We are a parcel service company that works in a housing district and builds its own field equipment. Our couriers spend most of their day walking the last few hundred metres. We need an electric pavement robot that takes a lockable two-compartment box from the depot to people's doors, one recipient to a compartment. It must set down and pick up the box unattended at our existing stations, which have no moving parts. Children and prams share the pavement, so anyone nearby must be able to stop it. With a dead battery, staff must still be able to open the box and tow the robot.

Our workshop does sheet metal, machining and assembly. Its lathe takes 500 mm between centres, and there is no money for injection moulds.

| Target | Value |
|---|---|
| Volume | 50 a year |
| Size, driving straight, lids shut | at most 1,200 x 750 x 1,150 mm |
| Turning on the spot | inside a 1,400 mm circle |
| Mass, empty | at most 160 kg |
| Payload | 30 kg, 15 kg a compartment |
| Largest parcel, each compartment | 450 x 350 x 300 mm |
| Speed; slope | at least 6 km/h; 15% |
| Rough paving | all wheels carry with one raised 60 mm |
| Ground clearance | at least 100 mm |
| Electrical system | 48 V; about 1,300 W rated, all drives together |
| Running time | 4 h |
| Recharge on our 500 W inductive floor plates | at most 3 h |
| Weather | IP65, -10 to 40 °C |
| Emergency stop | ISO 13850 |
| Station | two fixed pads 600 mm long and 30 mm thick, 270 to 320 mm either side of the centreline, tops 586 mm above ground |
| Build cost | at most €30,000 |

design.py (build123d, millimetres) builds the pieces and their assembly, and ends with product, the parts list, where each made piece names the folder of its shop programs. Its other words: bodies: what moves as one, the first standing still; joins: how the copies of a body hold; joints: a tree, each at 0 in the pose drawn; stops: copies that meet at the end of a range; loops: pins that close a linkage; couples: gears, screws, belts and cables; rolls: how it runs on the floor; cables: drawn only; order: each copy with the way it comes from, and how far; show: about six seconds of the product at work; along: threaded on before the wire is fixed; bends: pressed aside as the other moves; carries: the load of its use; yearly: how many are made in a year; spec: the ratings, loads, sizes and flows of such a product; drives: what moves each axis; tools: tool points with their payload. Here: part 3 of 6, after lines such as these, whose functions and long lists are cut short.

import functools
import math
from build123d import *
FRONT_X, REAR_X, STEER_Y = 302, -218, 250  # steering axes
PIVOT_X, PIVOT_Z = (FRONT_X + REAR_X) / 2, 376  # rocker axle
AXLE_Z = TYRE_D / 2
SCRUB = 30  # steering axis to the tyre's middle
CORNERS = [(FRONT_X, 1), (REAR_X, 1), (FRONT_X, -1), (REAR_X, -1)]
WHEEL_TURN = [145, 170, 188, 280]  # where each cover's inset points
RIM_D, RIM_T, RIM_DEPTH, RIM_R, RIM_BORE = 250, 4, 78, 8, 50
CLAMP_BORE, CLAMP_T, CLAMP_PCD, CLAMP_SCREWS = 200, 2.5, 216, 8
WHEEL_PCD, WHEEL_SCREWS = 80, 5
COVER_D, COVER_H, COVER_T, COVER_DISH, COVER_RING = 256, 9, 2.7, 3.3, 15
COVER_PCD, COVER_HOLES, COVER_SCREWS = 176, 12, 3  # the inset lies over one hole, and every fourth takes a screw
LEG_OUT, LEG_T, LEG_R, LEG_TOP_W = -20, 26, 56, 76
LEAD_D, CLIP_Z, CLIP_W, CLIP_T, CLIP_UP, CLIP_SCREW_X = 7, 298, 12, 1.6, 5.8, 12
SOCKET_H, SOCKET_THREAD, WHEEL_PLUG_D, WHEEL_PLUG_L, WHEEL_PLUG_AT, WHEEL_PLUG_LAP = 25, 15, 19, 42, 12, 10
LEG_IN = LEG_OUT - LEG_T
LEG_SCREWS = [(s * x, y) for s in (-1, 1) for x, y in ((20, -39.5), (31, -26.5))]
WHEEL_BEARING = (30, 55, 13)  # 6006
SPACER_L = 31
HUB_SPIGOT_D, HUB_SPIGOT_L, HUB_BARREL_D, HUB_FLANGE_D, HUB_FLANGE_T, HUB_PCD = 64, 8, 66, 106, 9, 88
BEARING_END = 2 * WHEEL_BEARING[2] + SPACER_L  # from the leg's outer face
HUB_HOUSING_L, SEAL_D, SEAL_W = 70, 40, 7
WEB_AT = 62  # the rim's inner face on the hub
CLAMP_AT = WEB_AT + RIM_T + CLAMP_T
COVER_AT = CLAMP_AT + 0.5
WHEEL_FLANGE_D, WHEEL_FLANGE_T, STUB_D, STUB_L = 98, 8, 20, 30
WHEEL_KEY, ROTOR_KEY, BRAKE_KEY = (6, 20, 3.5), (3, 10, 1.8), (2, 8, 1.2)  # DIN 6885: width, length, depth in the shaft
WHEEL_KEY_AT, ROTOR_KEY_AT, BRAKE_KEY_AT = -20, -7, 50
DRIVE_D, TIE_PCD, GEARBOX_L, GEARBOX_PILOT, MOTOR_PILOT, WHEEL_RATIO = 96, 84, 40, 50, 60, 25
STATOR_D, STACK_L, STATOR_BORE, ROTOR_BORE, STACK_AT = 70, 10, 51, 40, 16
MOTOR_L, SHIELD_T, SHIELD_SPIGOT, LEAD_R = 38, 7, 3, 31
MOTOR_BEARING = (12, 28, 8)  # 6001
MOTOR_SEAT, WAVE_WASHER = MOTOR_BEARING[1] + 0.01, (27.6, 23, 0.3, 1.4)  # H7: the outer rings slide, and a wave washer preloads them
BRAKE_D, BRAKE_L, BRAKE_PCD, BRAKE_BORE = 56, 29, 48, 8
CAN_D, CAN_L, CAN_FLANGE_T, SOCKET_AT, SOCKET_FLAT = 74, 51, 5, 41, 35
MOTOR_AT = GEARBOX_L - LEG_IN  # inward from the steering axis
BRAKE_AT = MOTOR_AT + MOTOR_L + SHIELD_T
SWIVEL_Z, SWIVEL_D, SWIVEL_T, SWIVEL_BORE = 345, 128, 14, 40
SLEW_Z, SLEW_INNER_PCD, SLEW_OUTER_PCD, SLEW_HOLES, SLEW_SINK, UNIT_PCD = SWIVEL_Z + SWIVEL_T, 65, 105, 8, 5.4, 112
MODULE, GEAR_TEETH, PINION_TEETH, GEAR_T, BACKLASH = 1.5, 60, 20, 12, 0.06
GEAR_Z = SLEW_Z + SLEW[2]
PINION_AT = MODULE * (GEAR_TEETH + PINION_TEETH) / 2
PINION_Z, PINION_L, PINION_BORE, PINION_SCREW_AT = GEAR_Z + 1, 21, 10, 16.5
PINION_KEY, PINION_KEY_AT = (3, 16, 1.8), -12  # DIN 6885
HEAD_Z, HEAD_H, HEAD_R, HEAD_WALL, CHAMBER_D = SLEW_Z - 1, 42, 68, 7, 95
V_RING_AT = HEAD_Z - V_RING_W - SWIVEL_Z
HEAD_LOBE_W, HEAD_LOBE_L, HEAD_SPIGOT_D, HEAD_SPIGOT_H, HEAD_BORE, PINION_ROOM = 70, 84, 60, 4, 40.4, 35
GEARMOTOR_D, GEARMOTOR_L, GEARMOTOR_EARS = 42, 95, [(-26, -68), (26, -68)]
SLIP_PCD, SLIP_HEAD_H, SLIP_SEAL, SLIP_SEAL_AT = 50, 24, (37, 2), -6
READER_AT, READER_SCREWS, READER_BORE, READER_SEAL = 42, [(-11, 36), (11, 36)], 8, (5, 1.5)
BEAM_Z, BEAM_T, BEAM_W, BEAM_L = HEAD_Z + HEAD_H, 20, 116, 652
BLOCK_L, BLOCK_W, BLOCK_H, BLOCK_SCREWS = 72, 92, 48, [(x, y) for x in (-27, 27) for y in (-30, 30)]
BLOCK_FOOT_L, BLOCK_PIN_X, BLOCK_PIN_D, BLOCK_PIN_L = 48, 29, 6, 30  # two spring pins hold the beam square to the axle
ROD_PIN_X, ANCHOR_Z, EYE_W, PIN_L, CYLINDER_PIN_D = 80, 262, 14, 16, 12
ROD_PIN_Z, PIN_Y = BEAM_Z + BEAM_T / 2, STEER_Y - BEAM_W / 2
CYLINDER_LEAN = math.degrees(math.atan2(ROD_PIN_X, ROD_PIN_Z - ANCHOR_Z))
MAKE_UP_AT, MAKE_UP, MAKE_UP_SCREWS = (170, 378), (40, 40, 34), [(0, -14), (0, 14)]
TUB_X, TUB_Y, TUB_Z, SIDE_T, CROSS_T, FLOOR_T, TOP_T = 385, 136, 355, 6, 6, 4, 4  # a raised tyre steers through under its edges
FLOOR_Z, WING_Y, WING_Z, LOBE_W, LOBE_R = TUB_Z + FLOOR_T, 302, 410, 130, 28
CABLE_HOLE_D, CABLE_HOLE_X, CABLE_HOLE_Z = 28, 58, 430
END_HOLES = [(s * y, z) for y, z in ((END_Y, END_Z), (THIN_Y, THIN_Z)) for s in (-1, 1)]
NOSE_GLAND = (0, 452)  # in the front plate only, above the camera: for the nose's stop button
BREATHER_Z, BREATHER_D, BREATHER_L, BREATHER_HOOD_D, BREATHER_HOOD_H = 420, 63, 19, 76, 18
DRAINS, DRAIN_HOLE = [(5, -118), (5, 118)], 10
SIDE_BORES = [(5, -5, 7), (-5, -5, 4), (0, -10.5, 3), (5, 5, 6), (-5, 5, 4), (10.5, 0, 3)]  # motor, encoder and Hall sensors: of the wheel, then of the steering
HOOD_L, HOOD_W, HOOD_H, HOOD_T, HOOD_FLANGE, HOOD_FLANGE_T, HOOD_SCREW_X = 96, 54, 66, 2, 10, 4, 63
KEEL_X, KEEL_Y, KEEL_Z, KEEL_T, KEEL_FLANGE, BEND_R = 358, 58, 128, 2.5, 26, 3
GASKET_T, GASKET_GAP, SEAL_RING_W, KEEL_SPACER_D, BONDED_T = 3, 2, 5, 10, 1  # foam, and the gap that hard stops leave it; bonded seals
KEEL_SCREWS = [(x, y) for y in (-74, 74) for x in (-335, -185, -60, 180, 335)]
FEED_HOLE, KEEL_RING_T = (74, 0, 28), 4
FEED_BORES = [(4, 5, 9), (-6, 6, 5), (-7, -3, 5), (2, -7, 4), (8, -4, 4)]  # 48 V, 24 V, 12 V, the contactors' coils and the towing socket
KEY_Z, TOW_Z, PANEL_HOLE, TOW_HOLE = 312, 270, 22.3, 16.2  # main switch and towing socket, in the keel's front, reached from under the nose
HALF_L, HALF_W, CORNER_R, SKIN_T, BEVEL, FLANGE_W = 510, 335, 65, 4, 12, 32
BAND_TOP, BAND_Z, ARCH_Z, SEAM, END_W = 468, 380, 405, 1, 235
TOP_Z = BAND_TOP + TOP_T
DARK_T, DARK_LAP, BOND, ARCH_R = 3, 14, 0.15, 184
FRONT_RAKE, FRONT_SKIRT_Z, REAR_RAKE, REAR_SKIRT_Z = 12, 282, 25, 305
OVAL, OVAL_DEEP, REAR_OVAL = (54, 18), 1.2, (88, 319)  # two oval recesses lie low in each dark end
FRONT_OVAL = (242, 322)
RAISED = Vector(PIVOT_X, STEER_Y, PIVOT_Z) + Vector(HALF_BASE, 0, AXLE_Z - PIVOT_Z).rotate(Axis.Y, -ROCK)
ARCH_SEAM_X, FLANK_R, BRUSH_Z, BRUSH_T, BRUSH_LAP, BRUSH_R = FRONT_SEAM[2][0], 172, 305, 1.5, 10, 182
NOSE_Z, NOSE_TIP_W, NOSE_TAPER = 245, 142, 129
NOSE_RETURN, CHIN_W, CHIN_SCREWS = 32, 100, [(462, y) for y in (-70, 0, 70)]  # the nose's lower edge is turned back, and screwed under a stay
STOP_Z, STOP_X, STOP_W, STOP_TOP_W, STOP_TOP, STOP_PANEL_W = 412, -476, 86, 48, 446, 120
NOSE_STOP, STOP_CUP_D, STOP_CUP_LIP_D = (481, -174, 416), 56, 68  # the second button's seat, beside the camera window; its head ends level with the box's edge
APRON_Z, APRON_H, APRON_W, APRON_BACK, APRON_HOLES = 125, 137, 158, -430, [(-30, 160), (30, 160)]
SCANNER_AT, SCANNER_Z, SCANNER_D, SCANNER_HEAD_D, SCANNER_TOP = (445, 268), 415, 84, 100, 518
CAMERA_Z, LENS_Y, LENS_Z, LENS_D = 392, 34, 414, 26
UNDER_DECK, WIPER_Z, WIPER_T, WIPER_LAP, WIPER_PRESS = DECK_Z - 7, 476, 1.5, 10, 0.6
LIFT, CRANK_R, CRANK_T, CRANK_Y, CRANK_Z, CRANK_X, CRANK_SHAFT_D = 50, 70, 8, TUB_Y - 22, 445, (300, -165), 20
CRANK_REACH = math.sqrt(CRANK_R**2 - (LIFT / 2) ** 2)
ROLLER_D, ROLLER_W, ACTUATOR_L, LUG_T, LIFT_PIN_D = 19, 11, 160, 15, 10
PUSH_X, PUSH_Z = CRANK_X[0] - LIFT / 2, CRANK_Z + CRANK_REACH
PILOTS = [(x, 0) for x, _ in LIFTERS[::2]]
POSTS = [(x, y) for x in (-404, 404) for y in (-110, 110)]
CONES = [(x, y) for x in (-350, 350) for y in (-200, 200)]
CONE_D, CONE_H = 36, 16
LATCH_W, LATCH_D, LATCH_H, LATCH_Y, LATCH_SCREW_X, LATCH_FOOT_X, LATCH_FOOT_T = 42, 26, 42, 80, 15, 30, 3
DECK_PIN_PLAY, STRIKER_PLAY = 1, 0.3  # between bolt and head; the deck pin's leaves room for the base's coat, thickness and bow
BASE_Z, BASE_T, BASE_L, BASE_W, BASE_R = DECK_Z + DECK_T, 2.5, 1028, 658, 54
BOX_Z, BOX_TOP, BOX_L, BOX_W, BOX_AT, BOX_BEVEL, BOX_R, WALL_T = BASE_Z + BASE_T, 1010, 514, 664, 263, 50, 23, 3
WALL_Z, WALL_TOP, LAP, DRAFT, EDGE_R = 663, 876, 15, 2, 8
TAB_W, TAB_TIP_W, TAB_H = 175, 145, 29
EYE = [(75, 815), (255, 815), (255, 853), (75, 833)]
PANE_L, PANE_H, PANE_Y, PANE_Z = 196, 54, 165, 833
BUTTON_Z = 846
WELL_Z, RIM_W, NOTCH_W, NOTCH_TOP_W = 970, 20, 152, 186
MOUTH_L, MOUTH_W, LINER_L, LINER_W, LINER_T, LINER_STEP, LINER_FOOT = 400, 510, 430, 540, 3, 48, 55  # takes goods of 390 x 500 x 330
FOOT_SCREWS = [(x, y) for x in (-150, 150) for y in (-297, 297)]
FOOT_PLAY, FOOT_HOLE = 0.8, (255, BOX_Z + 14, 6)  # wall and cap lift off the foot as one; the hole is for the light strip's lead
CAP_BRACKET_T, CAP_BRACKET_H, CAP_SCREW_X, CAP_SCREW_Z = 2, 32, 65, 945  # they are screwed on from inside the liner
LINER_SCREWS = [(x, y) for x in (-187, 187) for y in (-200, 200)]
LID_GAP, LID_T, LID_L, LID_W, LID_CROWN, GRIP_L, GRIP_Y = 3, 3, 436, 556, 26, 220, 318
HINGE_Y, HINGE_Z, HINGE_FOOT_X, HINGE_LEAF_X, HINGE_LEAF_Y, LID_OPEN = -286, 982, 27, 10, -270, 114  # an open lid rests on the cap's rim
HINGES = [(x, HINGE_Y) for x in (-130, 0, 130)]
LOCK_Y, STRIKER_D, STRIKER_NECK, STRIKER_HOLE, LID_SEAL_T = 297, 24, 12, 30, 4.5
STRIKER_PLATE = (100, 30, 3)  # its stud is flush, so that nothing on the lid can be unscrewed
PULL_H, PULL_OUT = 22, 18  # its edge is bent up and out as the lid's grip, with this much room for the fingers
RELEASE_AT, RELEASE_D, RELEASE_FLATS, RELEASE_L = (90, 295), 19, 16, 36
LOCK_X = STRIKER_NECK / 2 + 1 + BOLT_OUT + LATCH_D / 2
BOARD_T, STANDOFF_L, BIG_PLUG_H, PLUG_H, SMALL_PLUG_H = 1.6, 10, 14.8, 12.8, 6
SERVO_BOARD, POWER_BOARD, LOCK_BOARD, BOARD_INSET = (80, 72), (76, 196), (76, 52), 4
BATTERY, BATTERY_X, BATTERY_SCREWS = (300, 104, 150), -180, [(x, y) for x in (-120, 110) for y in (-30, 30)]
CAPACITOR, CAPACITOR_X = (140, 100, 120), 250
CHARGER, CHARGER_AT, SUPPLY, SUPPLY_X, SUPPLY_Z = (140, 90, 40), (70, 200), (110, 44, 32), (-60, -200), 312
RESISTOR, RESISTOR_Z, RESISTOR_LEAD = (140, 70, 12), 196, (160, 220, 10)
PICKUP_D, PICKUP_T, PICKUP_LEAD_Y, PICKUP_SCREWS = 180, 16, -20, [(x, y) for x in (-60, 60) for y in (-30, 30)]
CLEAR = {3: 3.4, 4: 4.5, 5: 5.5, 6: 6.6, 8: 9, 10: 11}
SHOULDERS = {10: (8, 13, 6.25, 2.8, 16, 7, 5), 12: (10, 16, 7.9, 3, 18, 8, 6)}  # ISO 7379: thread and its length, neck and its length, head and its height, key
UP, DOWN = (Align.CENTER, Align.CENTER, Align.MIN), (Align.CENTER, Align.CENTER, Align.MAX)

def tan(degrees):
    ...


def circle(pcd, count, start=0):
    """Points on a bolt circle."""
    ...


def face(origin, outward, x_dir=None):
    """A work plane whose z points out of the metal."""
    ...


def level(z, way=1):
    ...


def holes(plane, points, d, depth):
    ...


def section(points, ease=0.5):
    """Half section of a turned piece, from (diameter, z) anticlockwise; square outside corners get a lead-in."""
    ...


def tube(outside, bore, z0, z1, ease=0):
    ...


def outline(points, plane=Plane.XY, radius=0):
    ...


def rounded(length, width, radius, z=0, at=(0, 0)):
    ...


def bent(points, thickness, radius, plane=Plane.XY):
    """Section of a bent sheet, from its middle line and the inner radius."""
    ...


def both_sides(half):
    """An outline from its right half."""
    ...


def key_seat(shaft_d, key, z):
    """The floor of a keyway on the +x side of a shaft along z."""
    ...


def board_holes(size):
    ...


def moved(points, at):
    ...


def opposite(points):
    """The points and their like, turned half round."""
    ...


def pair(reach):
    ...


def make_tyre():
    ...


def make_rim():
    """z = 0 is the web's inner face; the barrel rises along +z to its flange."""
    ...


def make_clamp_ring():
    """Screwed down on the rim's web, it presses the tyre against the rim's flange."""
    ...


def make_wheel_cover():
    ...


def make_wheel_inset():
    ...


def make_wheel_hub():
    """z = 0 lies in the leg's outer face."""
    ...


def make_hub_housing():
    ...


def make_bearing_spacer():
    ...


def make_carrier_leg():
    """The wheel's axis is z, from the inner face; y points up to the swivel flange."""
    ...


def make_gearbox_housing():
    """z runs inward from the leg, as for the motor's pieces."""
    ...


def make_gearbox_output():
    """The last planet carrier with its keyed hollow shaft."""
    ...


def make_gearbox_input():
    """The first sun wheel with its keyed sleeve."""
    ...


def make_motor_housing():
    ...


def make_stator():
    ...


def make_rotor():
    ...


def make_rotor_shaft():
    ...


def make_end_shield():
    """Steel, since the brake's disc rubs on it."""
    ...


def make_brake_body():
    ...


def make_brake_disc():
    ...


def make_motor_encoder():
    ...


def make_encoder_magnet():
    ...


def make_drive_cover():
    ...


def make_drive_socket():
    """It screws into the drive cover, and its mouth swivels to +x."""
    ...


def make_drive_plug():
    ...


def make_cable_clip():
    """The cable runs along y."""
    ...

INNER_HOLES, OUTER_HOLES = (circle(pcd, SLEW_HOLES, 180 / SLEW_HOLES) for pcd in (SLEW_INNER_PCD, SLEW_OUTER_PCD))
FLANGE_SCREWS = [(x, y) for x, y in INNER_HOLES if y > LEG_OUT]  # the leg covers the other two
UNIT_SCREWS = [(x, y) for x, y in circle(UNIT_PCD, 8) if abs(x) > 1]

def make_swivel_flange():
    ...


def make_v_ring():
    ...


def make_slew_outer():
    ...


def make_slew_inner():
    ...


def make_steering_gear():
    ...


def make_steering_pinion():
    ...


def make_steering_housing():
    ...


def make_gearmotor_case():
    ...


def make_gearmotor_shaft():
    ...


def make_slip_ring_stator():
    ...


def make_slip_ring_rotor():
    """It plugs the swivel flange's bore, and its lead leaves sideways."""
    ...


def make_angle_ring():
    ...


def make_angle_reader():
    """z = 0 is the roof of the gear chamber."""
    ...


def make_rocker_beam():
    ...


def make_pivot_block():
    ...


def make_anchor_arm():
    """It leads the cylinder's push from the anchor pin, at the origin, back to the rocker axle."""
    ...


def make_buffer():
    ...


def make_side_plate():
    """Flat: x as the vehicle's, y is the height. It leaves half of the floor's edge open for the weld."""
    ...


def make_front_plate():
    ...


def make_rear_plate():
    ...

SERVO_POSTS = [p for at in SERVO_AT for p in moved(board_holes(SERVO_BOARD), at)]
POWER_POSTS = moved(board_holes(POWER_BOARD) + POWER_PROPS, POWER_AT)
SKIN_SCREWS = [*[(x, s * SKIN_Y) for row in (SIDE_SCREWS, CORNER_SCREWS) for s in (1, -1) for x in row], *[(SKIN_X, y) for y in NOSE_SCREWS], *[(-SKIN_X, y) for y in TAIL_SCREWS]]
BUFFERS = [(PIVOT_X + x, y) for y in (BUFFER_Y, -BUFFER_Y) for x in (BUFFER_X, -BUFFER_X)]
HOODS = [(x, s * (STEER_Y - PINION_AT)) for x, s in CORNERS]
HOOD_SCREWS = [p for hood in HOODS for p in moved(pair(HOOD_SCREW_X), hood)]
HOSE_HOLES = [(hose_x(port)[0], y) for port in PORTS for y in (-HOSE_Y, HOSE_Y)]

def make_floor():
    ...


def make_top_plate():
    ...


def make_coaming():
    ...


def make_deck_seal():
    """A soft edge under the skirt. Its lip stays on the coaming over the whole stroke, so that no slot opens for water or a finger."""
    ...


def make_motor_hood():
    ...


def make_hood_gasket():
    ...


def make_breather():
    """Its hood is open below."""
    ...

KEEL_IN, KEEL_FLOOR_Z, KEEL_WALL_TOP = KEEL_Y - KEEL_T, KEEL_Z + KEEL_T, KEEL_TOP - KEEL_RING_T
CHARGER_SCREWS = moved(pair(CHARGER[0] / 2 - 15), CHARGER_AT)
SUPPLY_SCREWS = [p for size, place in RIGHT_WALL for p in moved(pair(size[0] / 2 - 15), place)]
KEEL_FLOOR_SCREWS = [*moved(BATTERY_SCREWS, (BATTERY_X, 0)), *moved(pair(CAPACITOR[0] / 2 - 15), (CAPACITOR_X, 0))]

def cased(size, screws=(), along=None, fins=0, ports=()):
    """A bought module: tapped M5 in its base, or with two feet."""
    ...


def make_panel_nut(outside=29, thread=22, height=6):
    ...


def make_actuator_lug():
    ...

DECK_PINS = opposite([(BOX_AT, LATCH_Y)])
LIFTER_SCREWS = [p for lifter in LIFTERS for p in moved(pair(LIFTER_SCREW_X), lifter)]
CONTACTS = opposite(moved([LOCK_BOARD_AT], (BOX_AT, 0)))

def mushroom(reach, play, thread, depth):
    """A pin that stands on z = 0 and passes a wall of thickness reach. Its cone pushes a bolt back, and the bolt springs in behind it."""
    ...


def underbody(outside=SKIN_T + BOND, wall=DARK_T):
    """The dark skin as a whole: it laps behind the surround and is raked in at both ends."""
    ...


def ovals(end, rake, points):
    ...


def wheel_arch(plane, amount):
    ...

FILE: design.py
def arch_front(skin, low):
    """What lies of a skin between the front arch and the nose, down to the height low."""
    edge, top = END_W + 4 - (END_W - NOSE_TIP_W) * (BAND_Z - low) / NOSE_TAPER, BAND_Z + DARK_LAP
    with BuildPart() as piece:
        add(skin)
        extrude(outline([(END_W + 4, top), (END_W + 4, BAND_Z), (edge, low), (HALF_W, low), (HALF_W, top)], Plane.YZ.offset(ARCH_SEAM_X + SEAM)), amount=HALF_L, mode=Mode.INTERSECT)
        wheel_arch(Plane.XZ.offset(-NOSE_TIP_W), -HALF_W)
    return piece.part


def front_fairing(side):
    with BuildPart() as fairing:
        add(arch_front(underbody(), BRUSH_Z))
        with Locations(RAISED):
            Sphere(ARCH_R, rotation=(0, 0, -90), mode=Mode.SUBTRACT)
        holes(face(RAISED, (0, -1, 0)), [(0, 0)], 2 * FLANK_R, HALF_W)
        ovals(1, FRONT_RAKE, [FRONT_OVAL])
    return fairing.part if side > 0 else mirror(fairing.part, Plane.XZ)


def arch_brush(side):
    """Its bristles give way to a wheel beyond 4 degrees of tilt."""
    with BuildPart() as brush:
        add(arch_front(underbody(SKIN_T + DARK_T + 2 * BOND, BRUSH_T), FRONT_SKIRT_Z))
        with BuildSketch(Plane.XZ):
            with Locations((RAISED.X, RAISED.Z)):
                Circle(BRUSH_R)
                Rectangle(HALF_L, BRUSH_Z + BRUSH_LAP - RAISED.Z, align=(Align.MIN, Align.MIN))
        extrude(amount=-HALF_W, mode=Mode.INTERSECT)
    return brush.part if side > 0 else mirror(brush.part, Plane.XZ)


def rear_fairing(side):
    with BuildPart() as fairing:
        add(underbody())
        profile = [(-318, ARCH_Z + DARK_LAP), (-322, ARCH_Z - 4), (-381, REAR_SKIRT_Z), (-HALF_L, REAR_SKIRT_Z), (-HALF_L, BAND_Z + DARK_LAP), (-400, BAND_Z + DARK_LAP), (-385, ARCH_Z + DARK_LAP)]
        extrude(outline(profile, Plane.XZ.offset(-STOP_PANEL_W - SEAM)), amount=-HALF_W, mode=Mode.INTERSECT)
    return fairing.part if side > 0 else mirror(fairing.part, Plane.XZ)


def make_front_left_fairing():
    return front_fairing(1)


def make_front_right_fairing():
    return front_fairing(-1)


def make_rear_left_fairing():
    return rear_fairing(1)


def make_rear_right_fairing():
    return rear_fairing(-1)


def make_stop_panel():
    """The middle of the dark tail, with the recess that guards the stop button."""
    back = -HALF_L + SKIN_T + BOND
    with BuildPart() as panel:
        add(underbody())
        with Locations((-HALF_L, 0, REAR_SKIRT_Z)):
            Box(200, 2 * STOP_PANEL_W, 200, align=UP, mode=Mode.INTERSECT)
        for grow, mode in ((DARK_T, Mode.ADD), (0, Mode.SUBTRACT)):
            mouth = both_sides([(STOP_W + 1.8 * grow, BAND_Z + 3 - grow), (STOP_TOP_W + 0.6 * grow, STOP_TOP + grow)])
            extrude(outline(mouth, Plane.YZ.offset(back)), amount=STOP_X - back + grow, mode=mode)
        holes(face((STOP_X, 0, STOP_Z), (-1, 0, 0)), [(0, 0)], PANEL_HOLE, DARK_T)
        ovals(-1, REAR_RAKE, moved(pair(REAR_OVAL[0]), (0, REAR_OVAL[1])))
    return panel.part


def make_stop_cup():
    """The recess in the nose that guards the second stop button, bonded behind the cover; z = 0 is its floor."""
    top, outside = HALF_L - SKIN_T - BOND - NOSE_STOP[0], STOP_CUP_D + 2 * DARK_T
    with BuildPart() as cup:
        revolve(section([(PANEL_HOLE, -DARK_T), (outside, -DARK_T), (outside, top - DARK_T), (STOP_CUP_LIP_D, top - DARK_T),
                         (STOP_CUP_LIP_D, top), (STOP_CUP_D, top), (STOP_CUP_D, 0), (PANEL_HOLE, 0)]), Axis.Z)
    return cup.part


def make_side_fairing():
    """Flat: x as the vehicle's, y is the height. It is bonded behind the side cover."""
    top = ARCH_Z + DARK_LAP
    with BuildPart() as fairing:
        with BuildSketch():
            add(outline([(-40, top), (-40, ARCH_Z - 4), (68, 300), (82, NOSE_Z), (ARCH_SEAM_X, NOSE_Z), (ARCH_SEAM_X, top)], radius=3))
            with Locations((FRONT_X, AXLE_Z)):
                Circle(ARCH_R, mode=Mode.SUBTRACT)
        extrude(amount=DARK_T)
    return fairing.part


def make_rear_apron():
    """The pale housing between the rear wheels; its front follows the circles that they sweep. Drawn lengthwise, as it is printed."""
    half = [(54, -KEEL_X), (APRON_W, APRON_BACK + 22), (APRON_W, APRON_BACK + 6), (APRON_W - 40, APRON_BACK)]
    with BuildPart() as apron:
        extrude(outline(both_sides(half), Plane.XY.offset(APRON_Z), 7), amount=APRON_H)
        chamfer(apron.edges().group_by(Axis.Z)[-1], 5)
        offset(amount=-DARK_T, openings=apron.faces().sort_by(Axis.Z)[0])
        extrude(outline(both_sides([(116, APRON_Z), (90, APRON_Z + 78)]), Plane.XZ.offset(-APRON_BACK)), amount=-12, mode=Mode.SUBTRACT)
        holes(Plane.XZ.offset(KEEL_X + DARK_T), APRON_HOLES, CLEAR[5], DARK_T)
    return apron.part


# ================================================================ Box
def octagon(inset, z):
    """A box section seen from above, drawn in by inset."""
    x, y, cut = BOX_L / 2 - inset, BOX_W / 2 - inset, BOX_BEVEL - inset * (2 - math.sqrt(2))
    return [(u, v, z) for u, v in both_sides([(x - cut, -y), (x, cut - y), (x, y - cut), (x - cut, y)])]


def prism(lower, upper):
    """A solid between two level polygons whose sides are parallel."""
    sides = [Face(Wire.make_polygon([a, b, c, d])) for a, b, c, d in zip(lower, lower[1:] + lower[:1], upper[1:] + upper[:1], upper)]
    return Solid(Shell([Face(Wire.make_polygon(lower)), Face(Wire.make_polygon(upper)), *sides])).fix()


def upright(edges):
    return [e for e in edges if abs(e.start_point().Z - e.end_point().Z) > 10]


def tub(height, inside=0.0, below=0.0, play=BOND):
    """A drafted section, open end on z = 0, that fits inside the wall; drawn in by inside."""
    fit = WALL_T + play + inside
    with BuildPart() as body:
        add(prism(octagon(fit - below * tan(DRAFT), -below), octagon(fit + (height - inside) * tan(DRAFT), height - inside)))
        fillet(upright(body.edges()), BOX_R - fit)
    return body.part


def foot_body(inside=0.0, below=0.0):
    with BuildPart() as body:
        add(tub(WALL_Z + LAP - BOX_Z, inside, below, FOOT_PLAY))
        fillet(body.edges().group_by(Axis.Z)[-1], EDGE_R - inside)
    return body.part


def make_box_foot():
    """Drawn upside down, as it is formed."""
    top = WALL_Z + LAP - BOX_Z
    with BuildPart() as foot:
        add(foot_body())
        add(foot_body(WALL_T, 1), mode=Mode.SUBTRACT)
        extrude(rounded(LINER_L + 6, LINER_W + 6, 12, top), amount=-WALL_T, mode=Mode.SUBTRACT)
        holes(level(top), FOOT_SCREWS, CLEAR[5], WALL_T)
        holes(level(top), [(RELEASE_AT[0], -RELEASE_AT[1])], RELEASE_D + 9, WALL_T)
        holes(face((-BOX_L / 2, -FOOT_HOLE[0], WALL_Z + LAP - FOOT_HOLE[1]), (-1, 0, 0)), [(0, 0)], FOOT_HOLE[2], 20)
    return foot.part


def cap_well(inside):
    """What is pressed down into the cap: the lid's well, and a notch at the end and at the lock's side."""
    base = WALL_TOP - LAP
    floor, top, lean = WELL_Z - base - inside, BOX_TOP - base + 10, 8
    rim = WALL_T + (BOX_TOP - base) * tan(DRAFT) + RIM_W
    flank = (NOTCH_TOP_W - NOTCH_W) / (BOX_TOP - WELL_Z)

    def shape(z):
        rise = z - (WELL_Z - base)
        p = octagon(rim + (BOX_TOP - WELL_Z - rise) * tan(lean) - inside / math.cos(math.radians(lean)), z)
        w, x, y = NOTCH_W + rise * flank + inside * math.hypot(1, flank), p[1][0], p[3][1]
        end = [(x, -w, z), (BOX_L, -w, z), (BOX_L, w, z), (x, w, z)]
        side = [(w - 30, y, z), (w - 30, BOX_W, z), (30 - w, BOX_W, z), (30 - w, y, z)]
        return [*p[:2], *end, *p[2:4], *side, *p[4:]]

    with BuildPart() as well:
        add(prism(shape(floor), shape(top)))
        near = [e for e in upright(well.edges()) if e.center().X < BOX_L - 1 and e.center().Y < BOX_W - 1]
        steep = [e for e in near if e.length < 1.1 * (top - floor)]
        fillet([e for e in near if e not in steep], EDGE_R + 4 - inside)
        fillet([e for e in upright(well.edges()) if any((e.center() - s.center()).length < 1 for s in steep)], 14 + inside)
        fillet([e for e in well.edges().group_by(Axis.Z)[0] if e.center().X < BOX_L - 1 and e.center().Y < BOX_W - 1], 4 + inside)
    return well.part


@functools.cache
def cap_body(inside=0.0, below=0.0):
    with BuildPart() as body:
        add(tub(BOX_TOP - WALL_TOP + LAP, inside, below))
        add(cap_well(inside), mode=Mode.SUBTRACT)
        sharp = [e for e in body.edges() if e.center().Z > 60 and creased(body.part, e)]
        fillet(sharp, EDGE_R - 1 - inside)
    return body.part


def creased(solid, edge):
    a, b = [f.normal_at(edge @ 0.5) for f in solid.faces() if any(edge.is_same(e) for e in f.edges())]
    return a.dot(b) < 0.99


def make_box_cap():
    floor = WELL_Z - WALL_TOP + LAP
    with BuildPart() as cap:
        add(cap_body())
        add(cap_body(WALL_T, 1), mode=Mode.SUBTRACT)
        extrude(rounded(MOUTH_L, MOUTH_W, 10, floor), amount=-WALL_T, mode=Mode.SUBTRACT)
        holes(level(floor), [(0, LOCK_Y)], STRIKER_HOLE, WALL_T)
        holes(level(floor), HINGE_FOOT_SCREWS + LOCK_SCREWS, CLEAR[4], WALL_T)
    return cap.part


HINGE_FOOT_SCREWS = [p for hinge in HINGES for p in moved(pair(HINGE_FOOT_X), hinge)]
HINGE_LEAF_SCREWS = [p for x, _ in HINGES for p in moved(pair(HINGE_LEAF_X), (x, HINGE_LEAF_Y))]
LOCK_SCREWS = [(LOCK_X, LOCK_Y + s * LATCH_SCREW_X) for s in (-1, 1)]


def cap_bracket(length, reach, screws, opening=()):
    """An angle under the cap's floor, which leads the pull on the lid into the liner's wall."""
    y, top = LINER_W / 2 + CAP_BRACKET_T / 2, WELL_Z - WALL_T
    with BuildPart() as bracket:
        extrude(bent([(y, top - CAP_BRACKET_H), (y, top - CAP_BRACKET_T / 2), (reach, top - CAP_BRACKET_T / 2)], CAP_BRACKET_T, 3, Plane.YZ), amount=length / 2, both=True)
        holes(level(top), screws, CLEAR[4], CAP_BRACKET_T)
        for place in opening:
            holes(level(top), [place], STRIKER_HOLE, CAP_BRACKET_T)
        holes(face((0, LINER_W / 2, CAP_SCREW_Z), (0, -1, 0)), pair(CAP_SCREW_X), 6.4, CAP_BRACKET_T)  # clinch nuts
    return bracket.part


def make_lock_bracket():
    return cap_bracket(2 * CAP_SCREW_X + 24, LOCK_Y + 20, LOCK_SCREWS, [(0, LOCK_Y)])


def make_hinge_bracket():
    return cap_bracket(2 * (HINGES[-1][0] + HINGE_FOOT_X + 8), 8 - HINGE_Y, [(x, -y) for x, y in HINGE_FOOT_SCREWS])


def box_wall(button):
    """The pale band, bent from one strip, with its seam on the inner end."""
    path = [p[:2] for p in octagon(WALL_T / 2, 0)]
    end, back = Plane.YZ.offset(BOX_L / 2), path[-2][0]
    with BuildPart() as wall:
        extrude(bent([(back, -0.2), *path[-2:], *path[:-2], (back, 0.2)], WALL_T, BOX_R - WALL_T, Plane.XY.offset(WALL_Z)), amount=WALL_TOP - WALL_Z, dir=(0, 0, 1))
        for z, rise in ((WALL_TOP, TAB_H), (WALL_Z, -TAB_H)):
            extrude(outline(both_sides([(TAB_W, z), (TAB_TIP_W, z + rise)]), end), amount=-WALL_T)
        for s in (-1, 1):
            extrude(outline([(s * y, z) for y, z in EYE], end, 3), amount=-WALL_T, mode=Mode.SUBTRACT)
        if button:
            holes(face((0, BOX_W / 2, BUTTON_Z), (0, 1, 0)), [(0, 0)], PANEL_HOLE, WALL_T)
    return wall.part


def make_front_box_wall():
    return box_wall(True)


def make_rear_box_wall():
    return box_wall(False)


def make_box_window():
    with BuildPart() as pane:
        extrude(rounded(PANE_L, PANE_H, 4), amount=WALL_T)
    return pane.part


def liner_body(inside=0.0):
    x, foot, top = LINER_L / 2 - inside, LINER_L / 2 - LINER_FOOT + inside, WELL_Z - WALL_T - BOX_Z - inside
    with BuildPart() as body:
        with BuildSketch(Plane.XZ) as end:
            add(outline(both_sides([(foot, LINER_STEP + inside), (foot, inside), (x, inside), (x, top)])))
            fillet(end.vertices().filter_by(lambda v: abs(v.Y - LINER_STEP - inside) < 0.1), 6 + inside)
            fillet(end.vertices().filter_by(lambda v: v.Y < inside + 0.1 or v.Y > top - 0.1), 12 - inside)
        extrude(amount=LINER_W / 2 - inside, both=True)
        fillet(body.edges().group_by(Axis.Y)[0] + body.edges().group_by(Axis.Y)[-1], 9 - inside)
    return body.part


def make_liner():
    with BuildPart() as liner:
        add(liner_body())
        add(liner_body(LINER_T), mode=Mode.SUBTRACT)
        extrude(rounded(MOUTH_L, MOUTH_W, 10, WELL_Z - BOX_Z), amount=-20, mode=Mode.SUBTRACT)
        holes(level(LINER_T), LINER_SCREWS, CLEAR[5], LINER_T)
        for s in (-1, 1):
            holes(face((0, s * LINER_W / 2, CAP_SCREW_Z - BOX_Z), (0, s, 0)), pair(CAP_SCREW_X), CLEAR[5], LINER_T)
    return liner.part


def lid_body(inside=0.0, size=800):
    """The lid's crown on a wide brim, whose underside is z = 0."""
    slope, brim, top = inside * tan(22.5), LID_T - inside, LID_T + LID_CROWN - inside
    with BuildPart() as body:
        with Locations((0, 0, brim)):
            Box(size - 120, size, 10, align=DOWN)
        loft([rounded(MOUTH_L - 10 - 2 * slope, MOUTH_W - 10 - 2 * slope, 44 - slope, brim), rounded(MOUTH_L - 10 - 2 * (LID_CROWN + slope), MOUTH_W - 10 - 2 * (LID_CROWN + slope), 44 - LID_CROWN - slope, top)], ruled=True)
    return body.part


def lid_outline():
    x, y = LID_L / 2, LID_W / 2
    return outline(both_sides([(x - 26, -y), (x, 26 - y), (x, y - 26), (x - 26, y), (GRIP_L / 2 + 10, y), (GRIP_L / 2 - 10, GRIP_Y)]), radius=10)


def make_lid():
    with BuildPart() as lid:
        add(lid_body())
        add(lid_body(LID_T, 810), mode=Mode.SUBTRACT)
        extrude(lid_outline(), amount=2 * LID_CROWN, mode=Mode.INTERSECT)
        holes(level(LID_T), HINGE_LEAF_SCREWS, CLEAR[4], LID_T)
        holes(level(LID_T), [(0, LOCK_Y)], CLEAR[5], LID_T)
    return lid.part


def make_lid_seal():
    """Narrow, and of very soft foam, so that a hand shuts the lid and the bolt still draws."""
    with BuildPart() as seal:
        with BuildSketch():
            RectangleRounded(MOUTH_L + 2 + 2 * SEAL_RING_W, MOUTH_W + 2 + 2 * SEAL_RING_W, 11 + SEAL_RING_W)
            SlotCenterPoint((0, MOUTH_W / 2), (0, LOCK_Y), STRIKER_HOLE + 2 * SEAL_RING_W)
            RectangleRounded(MOUTH_L + 2, MOUTH_W + 2, 11, mode=Mode.SUBTRACT)
            with Locations((0, LOCK_Y)):
                Circle(STRIKER_HOLE / 2, mode=Mode.SUBTRACT)
        extrude(amount=LID_SEAL_T)
    return seal.part


def make_striker():
    return mushroom(LID_GAP + WALL_T + CAP_BRACKET_T, STRIKER_PLAY, 5, 11)


def make_striker_plate():
    length, width, t = STRIKER_PLATE
    riser = (width - t) / 2
    with BuildPart() as plate:
        extrude(bent([(-width / 2, t / 2), (riser, t / 2), (riser, PULL_H + t / 2), (width / 2 + PULL_OUT, PULL_H + t / 2)], t, 4, Plane.YZ), amount=length / 2, both=True)
        extrude(rounded(length, width + PULL_OUT, 8, 0, (0, PULL_OUT / 2)), amount=PULL_H + t, mode=Mode.INTERSECT)
        holes(level(t), [(0, 0)], 5, t)  # clinch stud
    return plate.part


def release_barrel(play=0.0):
    """Two flats keep it from turning in the base."""
    with BuildSketch() as barrel:
        Circle((RELEASE_D + play) / 2)
        Rectangle(2 * RELEASE_D, RELEASE_FLATS + play, mode=Mode.INTERSECT)
    return barrel.sketch

def make_release_lock():
    """The tubular key goes in from below."""
    with BuildPart() as lock:
        extrude(release_barrel(), amount=RELEASE_L)
        revolve(section([(0, -2.5), (21, -2.5), (23, 0), (0, 0)], 0), Axis.Z)
        revolve(tube(10, 7, -2.5, 6), Axis.Z, mode=Mode.SUBTRACT)
    return lock.part


def make_hinge_foot():
    """The pin runs along x through the origin."""
    drop = HINGE_Z - WELL_Z
    with BuildPart() as foot:
        with BuildSketch(Plane.YZ):
            Circle(6.5)
            Rectangle(13, drop, align=(Align.CENTER, Align.MAX))
        extrude(amount=HINGE_FOOT_X + 8, both=True)
        Box(36.4, 20, 14, mode=Mode.SUBTRACT)
        with Locations(Plane.YZ):
            Cylinder(3, 40)
        holes(level(-drop, -1), pair(HINGE_FOOT_X), 4, 8)
    return foot.part


def make_hinge_leaf():
    under, reach = WELL_Z + LID_GAP + LID_T - HINGE_Z, HINGE_LEAF_Y - HINGE_Y
    with BuildPart() as leaf:
        with BuildSketch(Plane.YZ):
            Circle(6.5)
            with Locations((0, under)):
                Rectangle(reach + 8, 6, align=(Align.MIN, Align.MIN))
            Circle(3.02, mode=Mode.SUBTRACT)
        extrude(amount=18, both=True)
        holes(level(under + 6), moved(pair(HINGE_LEAF_X), (0, reach)), 4, 6)
    return leaf.part


def make_box_base():
    keyhole = release_barrel(0.3)
    with BuildPart() as base:
        with BuildSketch():
            RectangleRounded(BASE_L, BASE_W, BASE_R)
            with Locations(*RELEASES):
                add(keyhole, mode=Mode.SUBTRACT)
        extrude(amount=BASE_T)
        holes(level(BASE_T), CONES, CONE_D + 1, BASE_T)
        holes(level(BASE_T), POSTS, 18, BASE_T)
        holes(level(BASE_T), LIFTER_SCREWS + PILOTS, 14, BASE_T)
        holes(level(BASE_T), CONTACTS + DECK_PINS, STRIKER_HOLE, BASE_T)
        with Locations(*opposite([(0, BASE_W / 2)])):
            Box(4, 10, 3 * BASE_T, mode=Mode.SUBTRACT)  # notches for the light strip's leads, outside a station's pads
        holes(level(BASE_T), BOX_STUDS, 5, BASE_T)  # clinch studs
        holes(level(BASE_T), LOCK_POSTS, 4.2, BASE_T)
    return base.part


LATCH_STUDS = [(-LOCK_X, LATCH_Y + s * LATCH_FOOT_X) for s in (-1, 1)]
BOX_STUDS = opposite(moved(FOOT_SCREWS + LINER_SCREWS + LATCH_STUDS, (BOX_AT, 0)))
LOCK_POSTS = opposite(moved(board_holes(LOCK_BOARD), CONTACTS[0]))
RELEASES = opposite(moved([RELEASE_AT], (BOX_AT, 0)))


# ================================================================ Standard parts
def socket(top, across, depth):
    with BuildSketch(Plane.XY.offset(top)) as hexagon:
        RegularPolygon(across / 2, 6, major_radius=False)
    extrude(hexagon.sketch, amount=-depth, mode=Mode.SUBTRACT)


@functools.cache
def make_screw(name):
    """ISO4762 cap screws and ISO7380 button heads."""
    m, length = (int(n) for n in name.split("M")[1].split("x"))
    with BuildPart() as screw:
        if "4762" in name:
            head, high, key = {3: 5.5, 4: 7, 5: 8.5, 6: 10, 8: 13, 10: 16}[m], m, {3: 2.5, 4: 3, 5: 4, 6: 5, 8: 6, 10: 8}[m]
            crown = [(head, 0.9 * high), (0.9 * head, high)]
        else:
            head, high, key = {3: 5.7, 4: 7.6, 5: 9.5, 6: 10.5, 8: 14}[m], 0.55 * m, {3: 2, 4: 2.5, 5: 3, 6: 4, 8: 5}[m]
            crown = [(head, 0.15 * high), (0.88 * head, 0.45 * high), (0.5 * head, high)]
        revolve(section([(0, -length), (0.8 * m, -length), (m, 0.1 * m - length), (m, 0), (head, 0), *crown, (0, high)], 0), Axis.Z)
        socket(high, key, 0.55 * high)
    return screw.part


def make_shoulder_screw(d, length):
    m, thread, neck, neck_l, head, high, key = SHOULDERS[d]
    with BuildPart() as screw:
        revolve(section([(0, -thread), (m, -thread), (m, -neck_l), (neck, -neck_l), (neck, 0), (d - 0.02, 0), (d - 0.02, length), (head, length), (head, length + high), (0, length + high)], 0.3), Axis.Z)
        socket(length + high, key, 0.6 * high)
    return screw.part


def make_set_screw():
    with BuildPart() as screw:
        Cylinder(2.5, 5, align=DOWN)
        socket(0, 2.5, 2)
    return screw.part


def make_nut(height, m=8):
    with BuildPart() as nut:
        with BuildSketch():
            RegularPolygon({5: 8, 8: 13}[m] / 2, 6, major_radius=False)
            Circle(m / 2, mode=Mode.SUBTRACT)
        extrude(amount=height)
    return nut.part


def make_o_ring(bore, cord):
    with BuildPart() as ring:
        Torus((bore + cord) / 2, cord / 2)
    return ring.part


def make_ring(outside, bore, width):
    """Bearing rings, seals, washers and standoffs."""
    with BuildPart() as ring:
        revolve(tube(outside, bore, 0, width), Axis.Z)
    return ring.part


def make_wave_washer():
    """Three waves, at its working height; it stands 3.4 high when free."""
    outside, bore, thickness, height = WAVE_WASHER
    wave = (height - thickness) / 2
    rims = [Edge.make_spline([(x, y, wave + wave * math.cos(3 * math.atan2(y, x))) for x, y in circle(d, 36)], periodic=True) for d in (bore, outside)]
    with BuildPart() as washer:
        extrude(Face.make_surface_from_curves(*rims), amount=thickness, dir=(0, 0, 1))
    return washer.part


def make_circlip(outside, bore, thickness):
    with BuildPart() as clip:
        revolve(tube(outside, bore, 0, thickness), Axis.Z)
        Box(5, outside, 3 * thickness, align=(Align.CENTER, Align.MAX, Align.CENTER), mode=Mode.SUBTRACT)
    return clip.part


def make_spring_pin():
    with BuildPart() as pin:
        revolve(tube(BLOCK_PIN_D, BLOCK_PIN_D - 2.4, 0, BLOCK_PIN_L, 0.3), Axis.Z)
        Box(0.8, BLOCK_PIN_D, BLOCK_PIN_L, align=(Align.CENTER, Align.MAX, Align.MIN), mode=Mode.SUBTRACT)
    return pin.part


def make_key(key):
    with BuildPart() as piece:
        with BuildSketch():
            SlotOverall(key[1], key[0])
        extrude(amount=key[0])
    return piece.part


def make_bush(bore, outside, length, flange, thickness):
    with BuildPart() as bush:
        revolve(section([(bore + 0.08, thickness - length), (outside, thickness - length), (outside, 0), (flange, 0), (flange, thickness), (bore + 0.08, thickness)], 0), Axis.Z)
    return bush.part


def make_clinch_nut():
    with BuildPart() as nut:
        revolve(section([(5, -0.9), (6.4, -0.9), (6.4, 0), (8.7, 0), (8.7, 2), (5, 2)], 0), Axis.Z)
    return nut.part


def make_lock_nut():
    with BuildPart() as nut:
        with BuildSketch():
            RegularPolygon(4, 6, major_radius=False)
        extrude(amount=4.7)
        Cylinder(3.6, 6.2, align=UP)
        holes(level(6.2), [(0, 0)], 5, 6.2)
    return nut.part


def make_grommet(hole, wall, bores):
    """It lies in a wall from z = 0 up, and has a bore (x, y, diameter) for each cable."""
    with BuildPart() as grommet:
        revolve(section([(0, -1.5), (hole + 2, -1.5), (hole + 2, 0), (hole, 0), (hole, wall), (hole + 2, wall), (hole + 2, wall + 1.5), (0, wall + 1.5)], 0), Axis.Z)
        for x, y, d in bores:
            holes(level(wall + 1.5), [(x, y)], d, wall + 3)
    return grommet.part


def make_gland():
    with BuildPart() as gland:
        revolve(section([(7, -8), (12, -8), (12, 5.5), (16.7, 5.5), (16.7, 17), (12, 22), (7, 22)], 0), Axis.Z)
        with BuildSketch():
            RegularPolygon(7.5, 6, major_radius=False)
            Circle(3.5, mode=Mode.SUBTRACT)
        extrude(amount=3.5)
    return gland.part


def make_battery():
    return cased(BATTERY, BATTERY_SCREWS)


def make_capacitor_bank():
    return cased(CAPACITOR, pair(CAPACITOR[0] / 2 - 15))


def make_charger():
    return cased(CHARGER, pair(CHARGER[0] / 2 - 15), fins=8)


def make_supply(size):
    return cased(size, pair(size[0] / 2 - 15), fins=size[1] // 11)


# ================================================================ Places
FLIP, STAND, ACROSS = Rot(180, 0, 0), Rot(90, 0, 0), Rot(-90, 0, 0)  # z to -z, to -y and to +y
HALVES, HALF_STEP = [Rot(0, 0, 0), Rot(0, 0, 180)], Rot(0, 0, 180 / SLEW_HOLES)
UNITS = [Pos(x, s * STEER_Y) * HALVES[s < 0] for x, s in CORNERS]  # y points outward
OUTWARD = [unit * Pos(0, 0, AXLE_Z) * ACROSS for unit in UNITS]
INWARD = [unit * Pos(0, 0, AXLE_Z) * STAND for unit in UNITS]
WHEELS = [axis * Rot(0, 0, turn) for axis, turn in zip(OUTWARD, WHEEL_TURN)]
OUTPUTS = [axis * Rot(0, 0, -turn) for axis, turn in zip(INWARD, WHEEL_TURN)]
HUBS = [axis * Pos(0, 0, LEG_OUT) for axis in OUTWARD]
DRIVE_SOCKETS = [unit * Pos(0, -BRAKE_AT - SOCKET_AT, AXLE_Z + SOCKET_FLAT) * Rot(0, 0, 90) for unit in UNITS]
CLIPS = [unit * Pos(0, LEG_IN, CLIP_Z) * STAND * HALVES[1] for unit in UNITS]
PINIONS = [unit * Pos(0, -PINION_AT) * Rot(0, 0, 180 / PINION_TEETH) for unit in UNITS]
ROCKERS = [Pos(PIVOT_X, s * STEER_Y) * HALVES[s < 0] for s in (1, -1)]
AXLE_ENDS = [Pos(PIVOT_X, 0, PIVOT_Z) * way for way in (ACROSS, STAND)]
ANCHORS = [Pos(PIVOT_X, 0, ANCHOR_Z) * half * STAND for half in HALVES[::-1]]
CYLINDER_Y = PIN_Y - PIN_L / 2
CYLINDERS = [Pos(PIVOT_X, s * CYLINDER_Y, ANCHOR_Z) * Rot(0, CYLINDER_LEAN, 0) for s in (1, -1)]
CRANK_ENDS = [Pos(x, 0, CRANK_Z) * way for x in CRANK_X for way in (ACROSS, STAND)]
CRANK_OUT = CRANK_Y + CRANK_T
ACTUATOR_X, ACTUATOR_Y = PUSH_X - ACTUATOR_L, -CRANK_OUT - PIN_L / 2
ACTUATOR = Pos(ACTUATOR_X, ACTUATOR_Y, PUSH_Z) * Rot(0, 90, 0)
SHELVES = [half * Pos(0, SCANNER_AT[1], SCANNER_Z) for half in HALVES] + [Pos(0, 0, CAMERA_Z)]
APRON_STUDS = [Pos(KEEL_T - KEEL_X, y, z) * Rot(0, -90, 0) for y, z in APRON_HOLES]
STORE_SEATS, PICKUP_SEATS = [Pos(x, y, KEEL_Z) * FLIP for x, y in KEEL_FLOOR_SCREWS], [Pos(PIVOT_X + x, y, KEEL_FLOOR_Z) for x, y in PICKUP_SCREWS]
CHARGER_SEATS, SUPPLY_SEATS = [Pos(x, KEEL_Y, z) * ACROSS for x, z in CHARGER_SCREWS], [Pos(x, -KEEL_Y, z) * STAND for x, z in SUPPLY_SCREWS]
BOARD_Z, LOCK_BOARD_Z = TUB_Z + STANDOFF_L, BASE_Z + STANDOFF_L - 2
STOP_SEATS = [Pos(STOP_X, 0, STOP_Z) * Rot(0, -90, 0), Pos(*NOSE_STOP) * Rot(0, 90, 0)]  # in the tail and in the nose
BREATHER = Pos(-TUB_X - CROSS_T, 0, BREATHER_Z) * Rot(0, -90, 0)
KEY_SWITCH, TOW_SOCKET = (Pos(KEEL_X, 0, z) * Rot(0, 90, 0) for z in (KEY_Z, TOW_Z))
OUTSIDES = [(1, ACROSS), (-1, STAND)]
MAKE_UPS = [Pos(MAKE_UP_AT[0], s * (TUB_Y + SIDE_T), MAKE_UP_AT[1]) * way for s, way in OUTSIDES]
COOLERS = [Pos(PIVOT_X, s * KEEL_Y, RESISTOR_Z) * way for s, way in OUTSIDES]
COVER_SEATS = [Pos(x, y, z) * FLIP for z, points in ((BAND_TOP - SKIN_T, SKIN_SCREWS), (NOSE_Z, CHIN_SCREWS)) for x, y in points]
ROLLERS = [Pos(x - CRANK_REACH, s * CRANK_Y, CRANK_Z - LIFT / 2) * way for x in CRANK_X for s, way in OUTSIDES]  # z points along the stud
SECTIONS = [half * Pos(BOX_AT, 0) for half in HALVES]
LATCHES = [part * Pos(-LOCK_X, LATCH_Y, BOX_Z) * Rot(0, 0, 90) for part in SECTIONS]
LID_Z, BRACKET_Z = WELL_Z + LID_GAP, WELL_Z - WALL_T - CAP_BRACKET_T
CAP_SEATS = [part * half * Pos(x, LINER_W / 2, CAP_SCREW_Z) * ACROSS for part in SECTIONS for half in HALVES for x, _ in pair(CAP_SCREW_X)]
LOCKS = [part * face((LOCK_X, LOCK_Y, BRACKET_Z), (0, 0, -1), (0, 1, 0)).location for part in SECTIONS]
BUTTON = Pos(BOX_AT, BOX_W / 2, BUTTON_Z) * ACROSS
FOOT_WALL_X = WALL_T + FOOT_PLAY + (WALL_Z + LAP - FOOT_HOLE[1]) * tan(DRAFT) - BOX_L / 2
CAP_SCREW, BUTTON_SCREW = "ISO4762 ", "ISO7380 "


def on(places, z=0, points=((0, 0),), turn=Location()):
    """For each place, the given points at height z."""
    return [place * Pos(x, y, z) * turn for place in places for x, y in points]


def at(z, points=((0, 0),), turn=Location()):
    return on([Location()], z, points, turn)


def copies(piece, places):
    return [place * piece for place in places]


def cap_screws(size, places):
    return copies(make_screw(CAP_SCREW + size), places)


def button_screws(size, places):
    return copies(make_screw(BUTTON_SCREW + size), places)


if __name__ == "__main__":
    assembly = Compound(children=[
        *copies(make_side_plate(), [Pos(0, y) * STAND for y in (TUB_Y + SIDE_T, -TUB_Y)]),  # Side plate
        Plane.YZ.offset(TUB_X).location * make_front_plate(),  # Front plate-1
        HALVES[1] * Plane.YZ.offset(TUB_X).location * make_rear_plate(),  # Rear plate-1
        Pos(0, 0, TUB_Z) * make_floor(),  # Floor-1
        Pos(0, 0, BAND_TOP) * make_top_plate(),  # Top plate-1
        *copies(make_coaming(), on(HALVES, TOP_Z)),  # Coaming
        *copies(make_anchor_arm(), on(ANCHORS, TUB_Y + SIDE_T)),  # Anchor arm
        Pos(ACTUATOR_X, ACTUATOR_Y - PIN_L / 2, PUSH_Z) * STAND * make_actuator_lug(),  # Actuator lug-1
        *copies(make_clinch_nut(), at(FLOOR_Z, KEEL_SCREWS)),  # Clinch nut
        *copies(make_ring(4.2, 3, STANDOFF_L), at(TUB_Z, SERVO_POSTS + POWER_POSTS)),  # Standoff
        *copies(make_hood_gasket(), at(TOP_Z, HOODS)),  # Hood gasket
        *copies(make_motor_hood(), at(TOP_Z, HOODS)),  # Motor hood
        *button_screws("M4x8", at(TOP_Z + HOOD_FLANGE_T, HOOD_SCREWS)),  # Hood screw, nylon patch
        Pos(0, 0, WIPER_Z) * make_deck_seal(),  # Deck seal-1
        *copies(make_grommet(CABLE_HOLE_D, SIDE_T, SIDE_BORES), [Pos(PIVOT_X + end * CABLE_HOLE_X, s * (TUB_Y + SIDE_T / 2) + end * SIDE_T / 2, CABLE_HOLE_Z) * HALVES[end < 0] * STAND for s in (1, -1) for end in (1, -1)]),  # Side grommet
        Pos(*FEED_HOLE[:2], TUB_Z) * make_grommet(FEED_HOLE[2], FLOOR_T, FEED_BORES),  # Feed grommet-1
        *copies(make_grommet(14, FLOOR_T, [(0, 0, 9)]), at(TUB_Z, HOSE_HOLES)),  # Hose grommet
        *copies(make_gland(), [half * Pos(TUB_X, y, z) * Rot(0, -90, 0) for half in HALVES for y, z in END_HOLES] + [Pos(TUB_X, *NOSE_GLAND) * Rot(0, -90, 0)]),  # Sensor gland
        BREATHER * make_breather(),  # Breather-1
        BREATHER * Pos(0, 0, -CROSS_T) * make_panel_nut(BREATHER_HOOD_D - 2, BREATHER_D),  # Breather nut-1
        *copies(make_grommet(DRAIN_HOLE, FLOOR_T, []), at(TUB_Z, DRAINS)),  # Drain valve

        *copies(make_tyre(), on(WHEELS, SCRUB)),  # Tyre
        *copies(make_rim(), on(WHEELS, WEB_AT, turn=FLIP)),  # Rim
        *copies(make_clamp_ring(), on(WHEELS, WEB_AT + RIM_T)),  # Clamp ring
        *button_screws("M4x8", on(WHEELS, CLAMP_AT, circle(CLAMP_PCD, CLAMP_SCREWS))),  # Clamp ring screw, nylon patch
        *button_screws("M8x12", on(WHEELS, WEB_AT + RIM_T, circle(WHEEL_PCD, WHEEL_SCREWS))),  # Wheel screw, thread lock
        *copies(make_wheel_cover(), on(WHEELS, COVER_AT)),  # Wheel cover
        *copies(make_wheel_inset(), on(WHEELS, COVER_AT + COVER_H - COVER_DISH)),  # Wheel inset
        *copies(make_ring(4.2, 3, STANDOFF_L), on(WHEELS, WEB_AT, circle(COVER_PCD, COVER_SCREWS, 60))),  # Cover standoff
        *button_screws("M3x8", on(WHEELS, WEB_AT + STANDOFF_L + COVER_T, circle(COVER_PCD, COVER_SCREWS, 60))),  # Wheel cover screw, nylon patch
        *copies(make_wheel_hub(), on(WHEELS, LEG_OUT)),  # Wheel hub
        *copies(make_key(WHEEL_KEY), on(WHEELS, LEG_OUT, turn=key_seat(STUB_D, WHEEL_KEY, WHEEL_KEY_AT).location)),  # Wheel key
        *copies(make_circlip(35.6, 28.6, 1.5), on(WHEELS, LEG_OUT - 1.5)),  # Shaft circlip
        *copies(make_bearing_spacer(), on(HUBS, WHEEL_BEARING[2])),  # Bearing spacer
        *copies(make_ring(41, WHEEL_BEARING[0], WHEEL_BEARING[2]), [hub * Pos(0, 0, z) for hub in HUBS for z in (0, WHEEL_BEARING[2] + SPACER_L)]),  # Wheel bearing inner ring
        *copies(make_ring(WHEEL_BEARING[1], 41.6, WHEEL_BEARING[2]), [hub * Pos(0, 0, z) for hub in HUBS for z in (0, WHEEL_BEARING[2] + SPACER_L)]),  # Wheel bearing outer ring
        *copies(make_circlip(58, 48, 2), on(HUBS, BEARING_END)),  # Bore circlip
        *copies(make_ring(WHEEL_BEARING[1], SEAL_D, SEAL_W), on(HUBS, HUB_HOUSING_L - SEAL_W)),  # Shaft seal
        *copies(make_hub_housing(), HUBS),  # Hub housing
        *cap_screws("M6x20", on(HUBS, HUB_FLANGE_T, circle(HUB_PCD, 4, 45))),  # Hub housing screw, thread lock
        *copies(make_carrier_leg(), on(OUTWARD, LEG_IN, turn=HALVES[1])),  # Carrier leg

        *copies(make_gearbox_housing(), on(INWARD, -LEG_IN)),  # Gearbox housing
        *copies(make_gearbox_output(), on(OUTPUTS, -LEG_IN)),  # Gearbox output
        *copies(make_gearbox_input(), on(INWARD, -LEG_IN)),  # Gearbox input
        *copies(make_motor_housing(), on(INWARD, MOTOR_AT)),  # Motor housing
        *copies(make_stator(), on(INWARD, MOTOR_AT + STACK_AT)),  # Wheel motor stator
        *copies(make_rotor(), on(INWARD, MOTOR_AT + STACK_AT)),  # Wheel motor rotor
        *copies(make_rotor_shaft(), on(INWARD, MOTOR_AT)),  # Rotor shaft
        *copies(make_key(ROTOR_KEY), on(INWARD, MOTOR_AT, turn=key_seat(10, ROTOR_KEY, ROTOR_KEY_AT).location)),  # Rotor key
        *copies(make_key(BRAKE_KEY), on(INWARD, MOTOR_AT, turn=key_seat(BRAKE_BORE, BRAKE_KEY, BRAKE_KEY_AT).location)),  # Brake key
        *copies(make_ring(17.1, MOTOR_BEARING[0], MOTOR_BEARING[2]), [axis * Pos(0, 0, MOTOR_AT + z) for axis in INWARD for z in (1, MOTOR_L - SHIELD_SPIGOT)]),  # Motor bearing inner ring
        *copies(make_ring(MOTOR_BEARING[1], 17.7, MOTOR_BEARING[2]), [axis * Pos(0, 0, MOTOR_AT + z) for axis in INWARD for z in (1, MOTOR_L - SHIELD_SPIGOT)]),  # Motor bearing outer ring
        *copies(make_wave_washer(), on(INWARD, MOTOR_AT + 1 - WAVE_WASHER[3])),  # Wave washer
        *copies(make_end_shield(), on(INWARD, MOTOR_AT + MOTOR_L)),  # End shield
        *copies(make_brake_body(), on(INWARD, BRAKE_AT)),  # Brake body
        *copies(make_brake_disc(), on(INWARD, BRAKE_AT)),  # Brake disc
        *cap_screws("M3x35", on(INWARD, BRAKE_AT + BRAKE_L, circle(BRAKE_PCD, 3, 90))),  # Brake screw, thread lock
        *copies(make_motor_encoder(), on(INWARD, BRAKE_AT + BRAKE_L)),  # Motor encoder
        *copies(make_encoder_magnet(), on(INWARD, BRAKE_AT + BRAKE_L)),  # Encoder magnet
        *copies(make_drive_cover(), on(INWARD, BRAKE_AT)),  # Drive cover
        *cap_screws("M5x100", on(INWARD, BRAKE_AT + CAN_FLANGE_T, circle(TIE_PCD, 4))),  # Tie screw, thread lock
        *copies(make_drive_socket(), DRIVE_SOCKETS),  # Drive socket
        *copies(make_drive_plug(), on(DRIVE_SOCKETS, SOCKET_H, [(WHEEL_PLUG_AT, 0)], Rot(0, 90, 0))),  # Drive plug
        *copies(make_cable_clip(), CLIPS),  # Cable clip
        *button_screws("M5x8", on(CLIPS, CLIP_T, [(CLIP_SCREW_X, 0)])),  # Clip screw, thread lock

        *copies(make_swivel_flange(), on(UNITS, SWIVEL_Z)),  # Swivel flange
        *cap_screws("M6x20", on(UNITS, SLEW_Z - 8, LEG_SCREWS)),  # Leg screw, thread lock
        *copies(make_v_ring(), on(UNITS, SWIVEL_Z + V_RING_AT)),  # V-ring
        *copies(make_slew_inner(), on(UNITS, SLEW_Z, turn=HALF_STEP)),  # Steering bearing inner ring
        *copies(make_slew_outer(), on(UNITS, GEAR_Z, turn=FLIP * HALF_STEP)),  # Steering bearing outer ring
        *cap_screws("M5x16", on(UNITS, SWIVEL_Z + 5.5, FLANGE_SCREWS, FLIP)),  # Flange screw, thread lock
        *cap_screws("M5x20", on(UNITS, SLEW_Z + SLEW_SINK, OUTER_HOLES, FLIP)),  # Ring screw, thread lock
        *copies(make_steering_gear(), on(UNITS, GEAR_Z)),  # Steering gear
        *cap_screws("M5x12", on(UNITS, GEAR_Z + GEAR_T - 5.5, INNER_HOLES)),  # Gear screw, thread lock
        *copies(make_angle_ring(), on(UNITS, GEAR_Z + GEAR_T)),  # Steering encoder ring
        *copies(make_angle_reader(), on(UNITS, BEAM_Z - HEAD_WALL)),  # Steering encoder head
        *copies(make_o_ring(*READER_SEAL), on(UNITS, BEAM_Z - HEAD_WALL / 2, [(0, READER_AT)])),  # Encoder O-ring
        *cap_screws("M3x8", on(UNITS, BEAM_Z - HEAD_WALL - 2, READER_SCREWS, FLIP)),  # Encoder screw, thread lock
        *copies(make_steering_housing(), on(UNITS, HEAD_Z)),  # Steering housing
        *copies(make_gearmotor_case(), on(UNITS, BEAM_Z, [(0, -PINION_AT)])),  # Steering motor
        *copies(make_gearmotor_shaft(), on(PINIONS, BEAM_Z)),  # Steering motor shaft
        *copies(make_steering_pinion(), on(PINIONS, PINION_Z)),  # Steering pinion
        *copies(make_key(PINION_KEY), on(PINIONS, BEAM_Z, turn=key_seat(PINION_BORE, PINION_KEY, PINION_KEY_AT).location)),  # Pinion key
        *copies(make_set_screw(), on(PINIONS, PINION_Z + PINION_SCREW_AT, [(PINION_BORE / 2 + PINION_KEY[0] - PINION_KEY[2] + 5, 0)], Rot(0, 90, 0))),  # Set screw, thread lock
        *cap_screws("M5x16", on(UNITS, BEAM_Z + 6, GEARMOTOR_EARS)),  # Steering motor screw, thread lock
        *copies(make_slip_ring_stator(), on(UNITS, BEAM_Z + HEAD_SPIGOT_H)),  # Slip ring stator
        *copies(make_slip_ring_rotor(), on(UNITS, BEAM_Z + HEAD_SPIGOT_H)),  # Slip ring rotor
        *copies(make_o_ring(*SLIP_SEAL), on(UNITS, BEAM_Z + HEAD_SPIGOT_H + SLIP_SEAL_AT)),  # Slip ring O-ring
        *cap_screws("M3x12", on(UNITS, BEAM_Z + HEAD_SPIGOT_H + 3, circle(SLIP_PCD, 3, 30))),  # Slip ring screw, thread lock
        *cap_screws("M6x25", on(UNITS, BEAM_Z + BEAM_T - 6.5, UNIT_SCREWS)),  # Unit screw, thread lock

        *copies(make_rocker_beam(), on(ROCKERS, BEAM_Z)),  # Rocker beam
        *copies(make_buffer(), at(BEAM_Z + BEAM_T, BUFFERS)),  # Buffer
        *copies(make_pivot_block(), on(ROCKERS, PIVOT_Z)),  # Pivot block
        *cap_screws("M8x25", on(ROCKERS, BEAM_Z + BEAM_T - 8.5, BLOCK_SCREWS)),  # Pivot block screw, thread lock
        *copies(make_spring_pin(), on(ROCKERS, BEAM_Z - BLOCK_PIN_L / 2, pair(BLOCK_PIN_X))),  # Beam pin
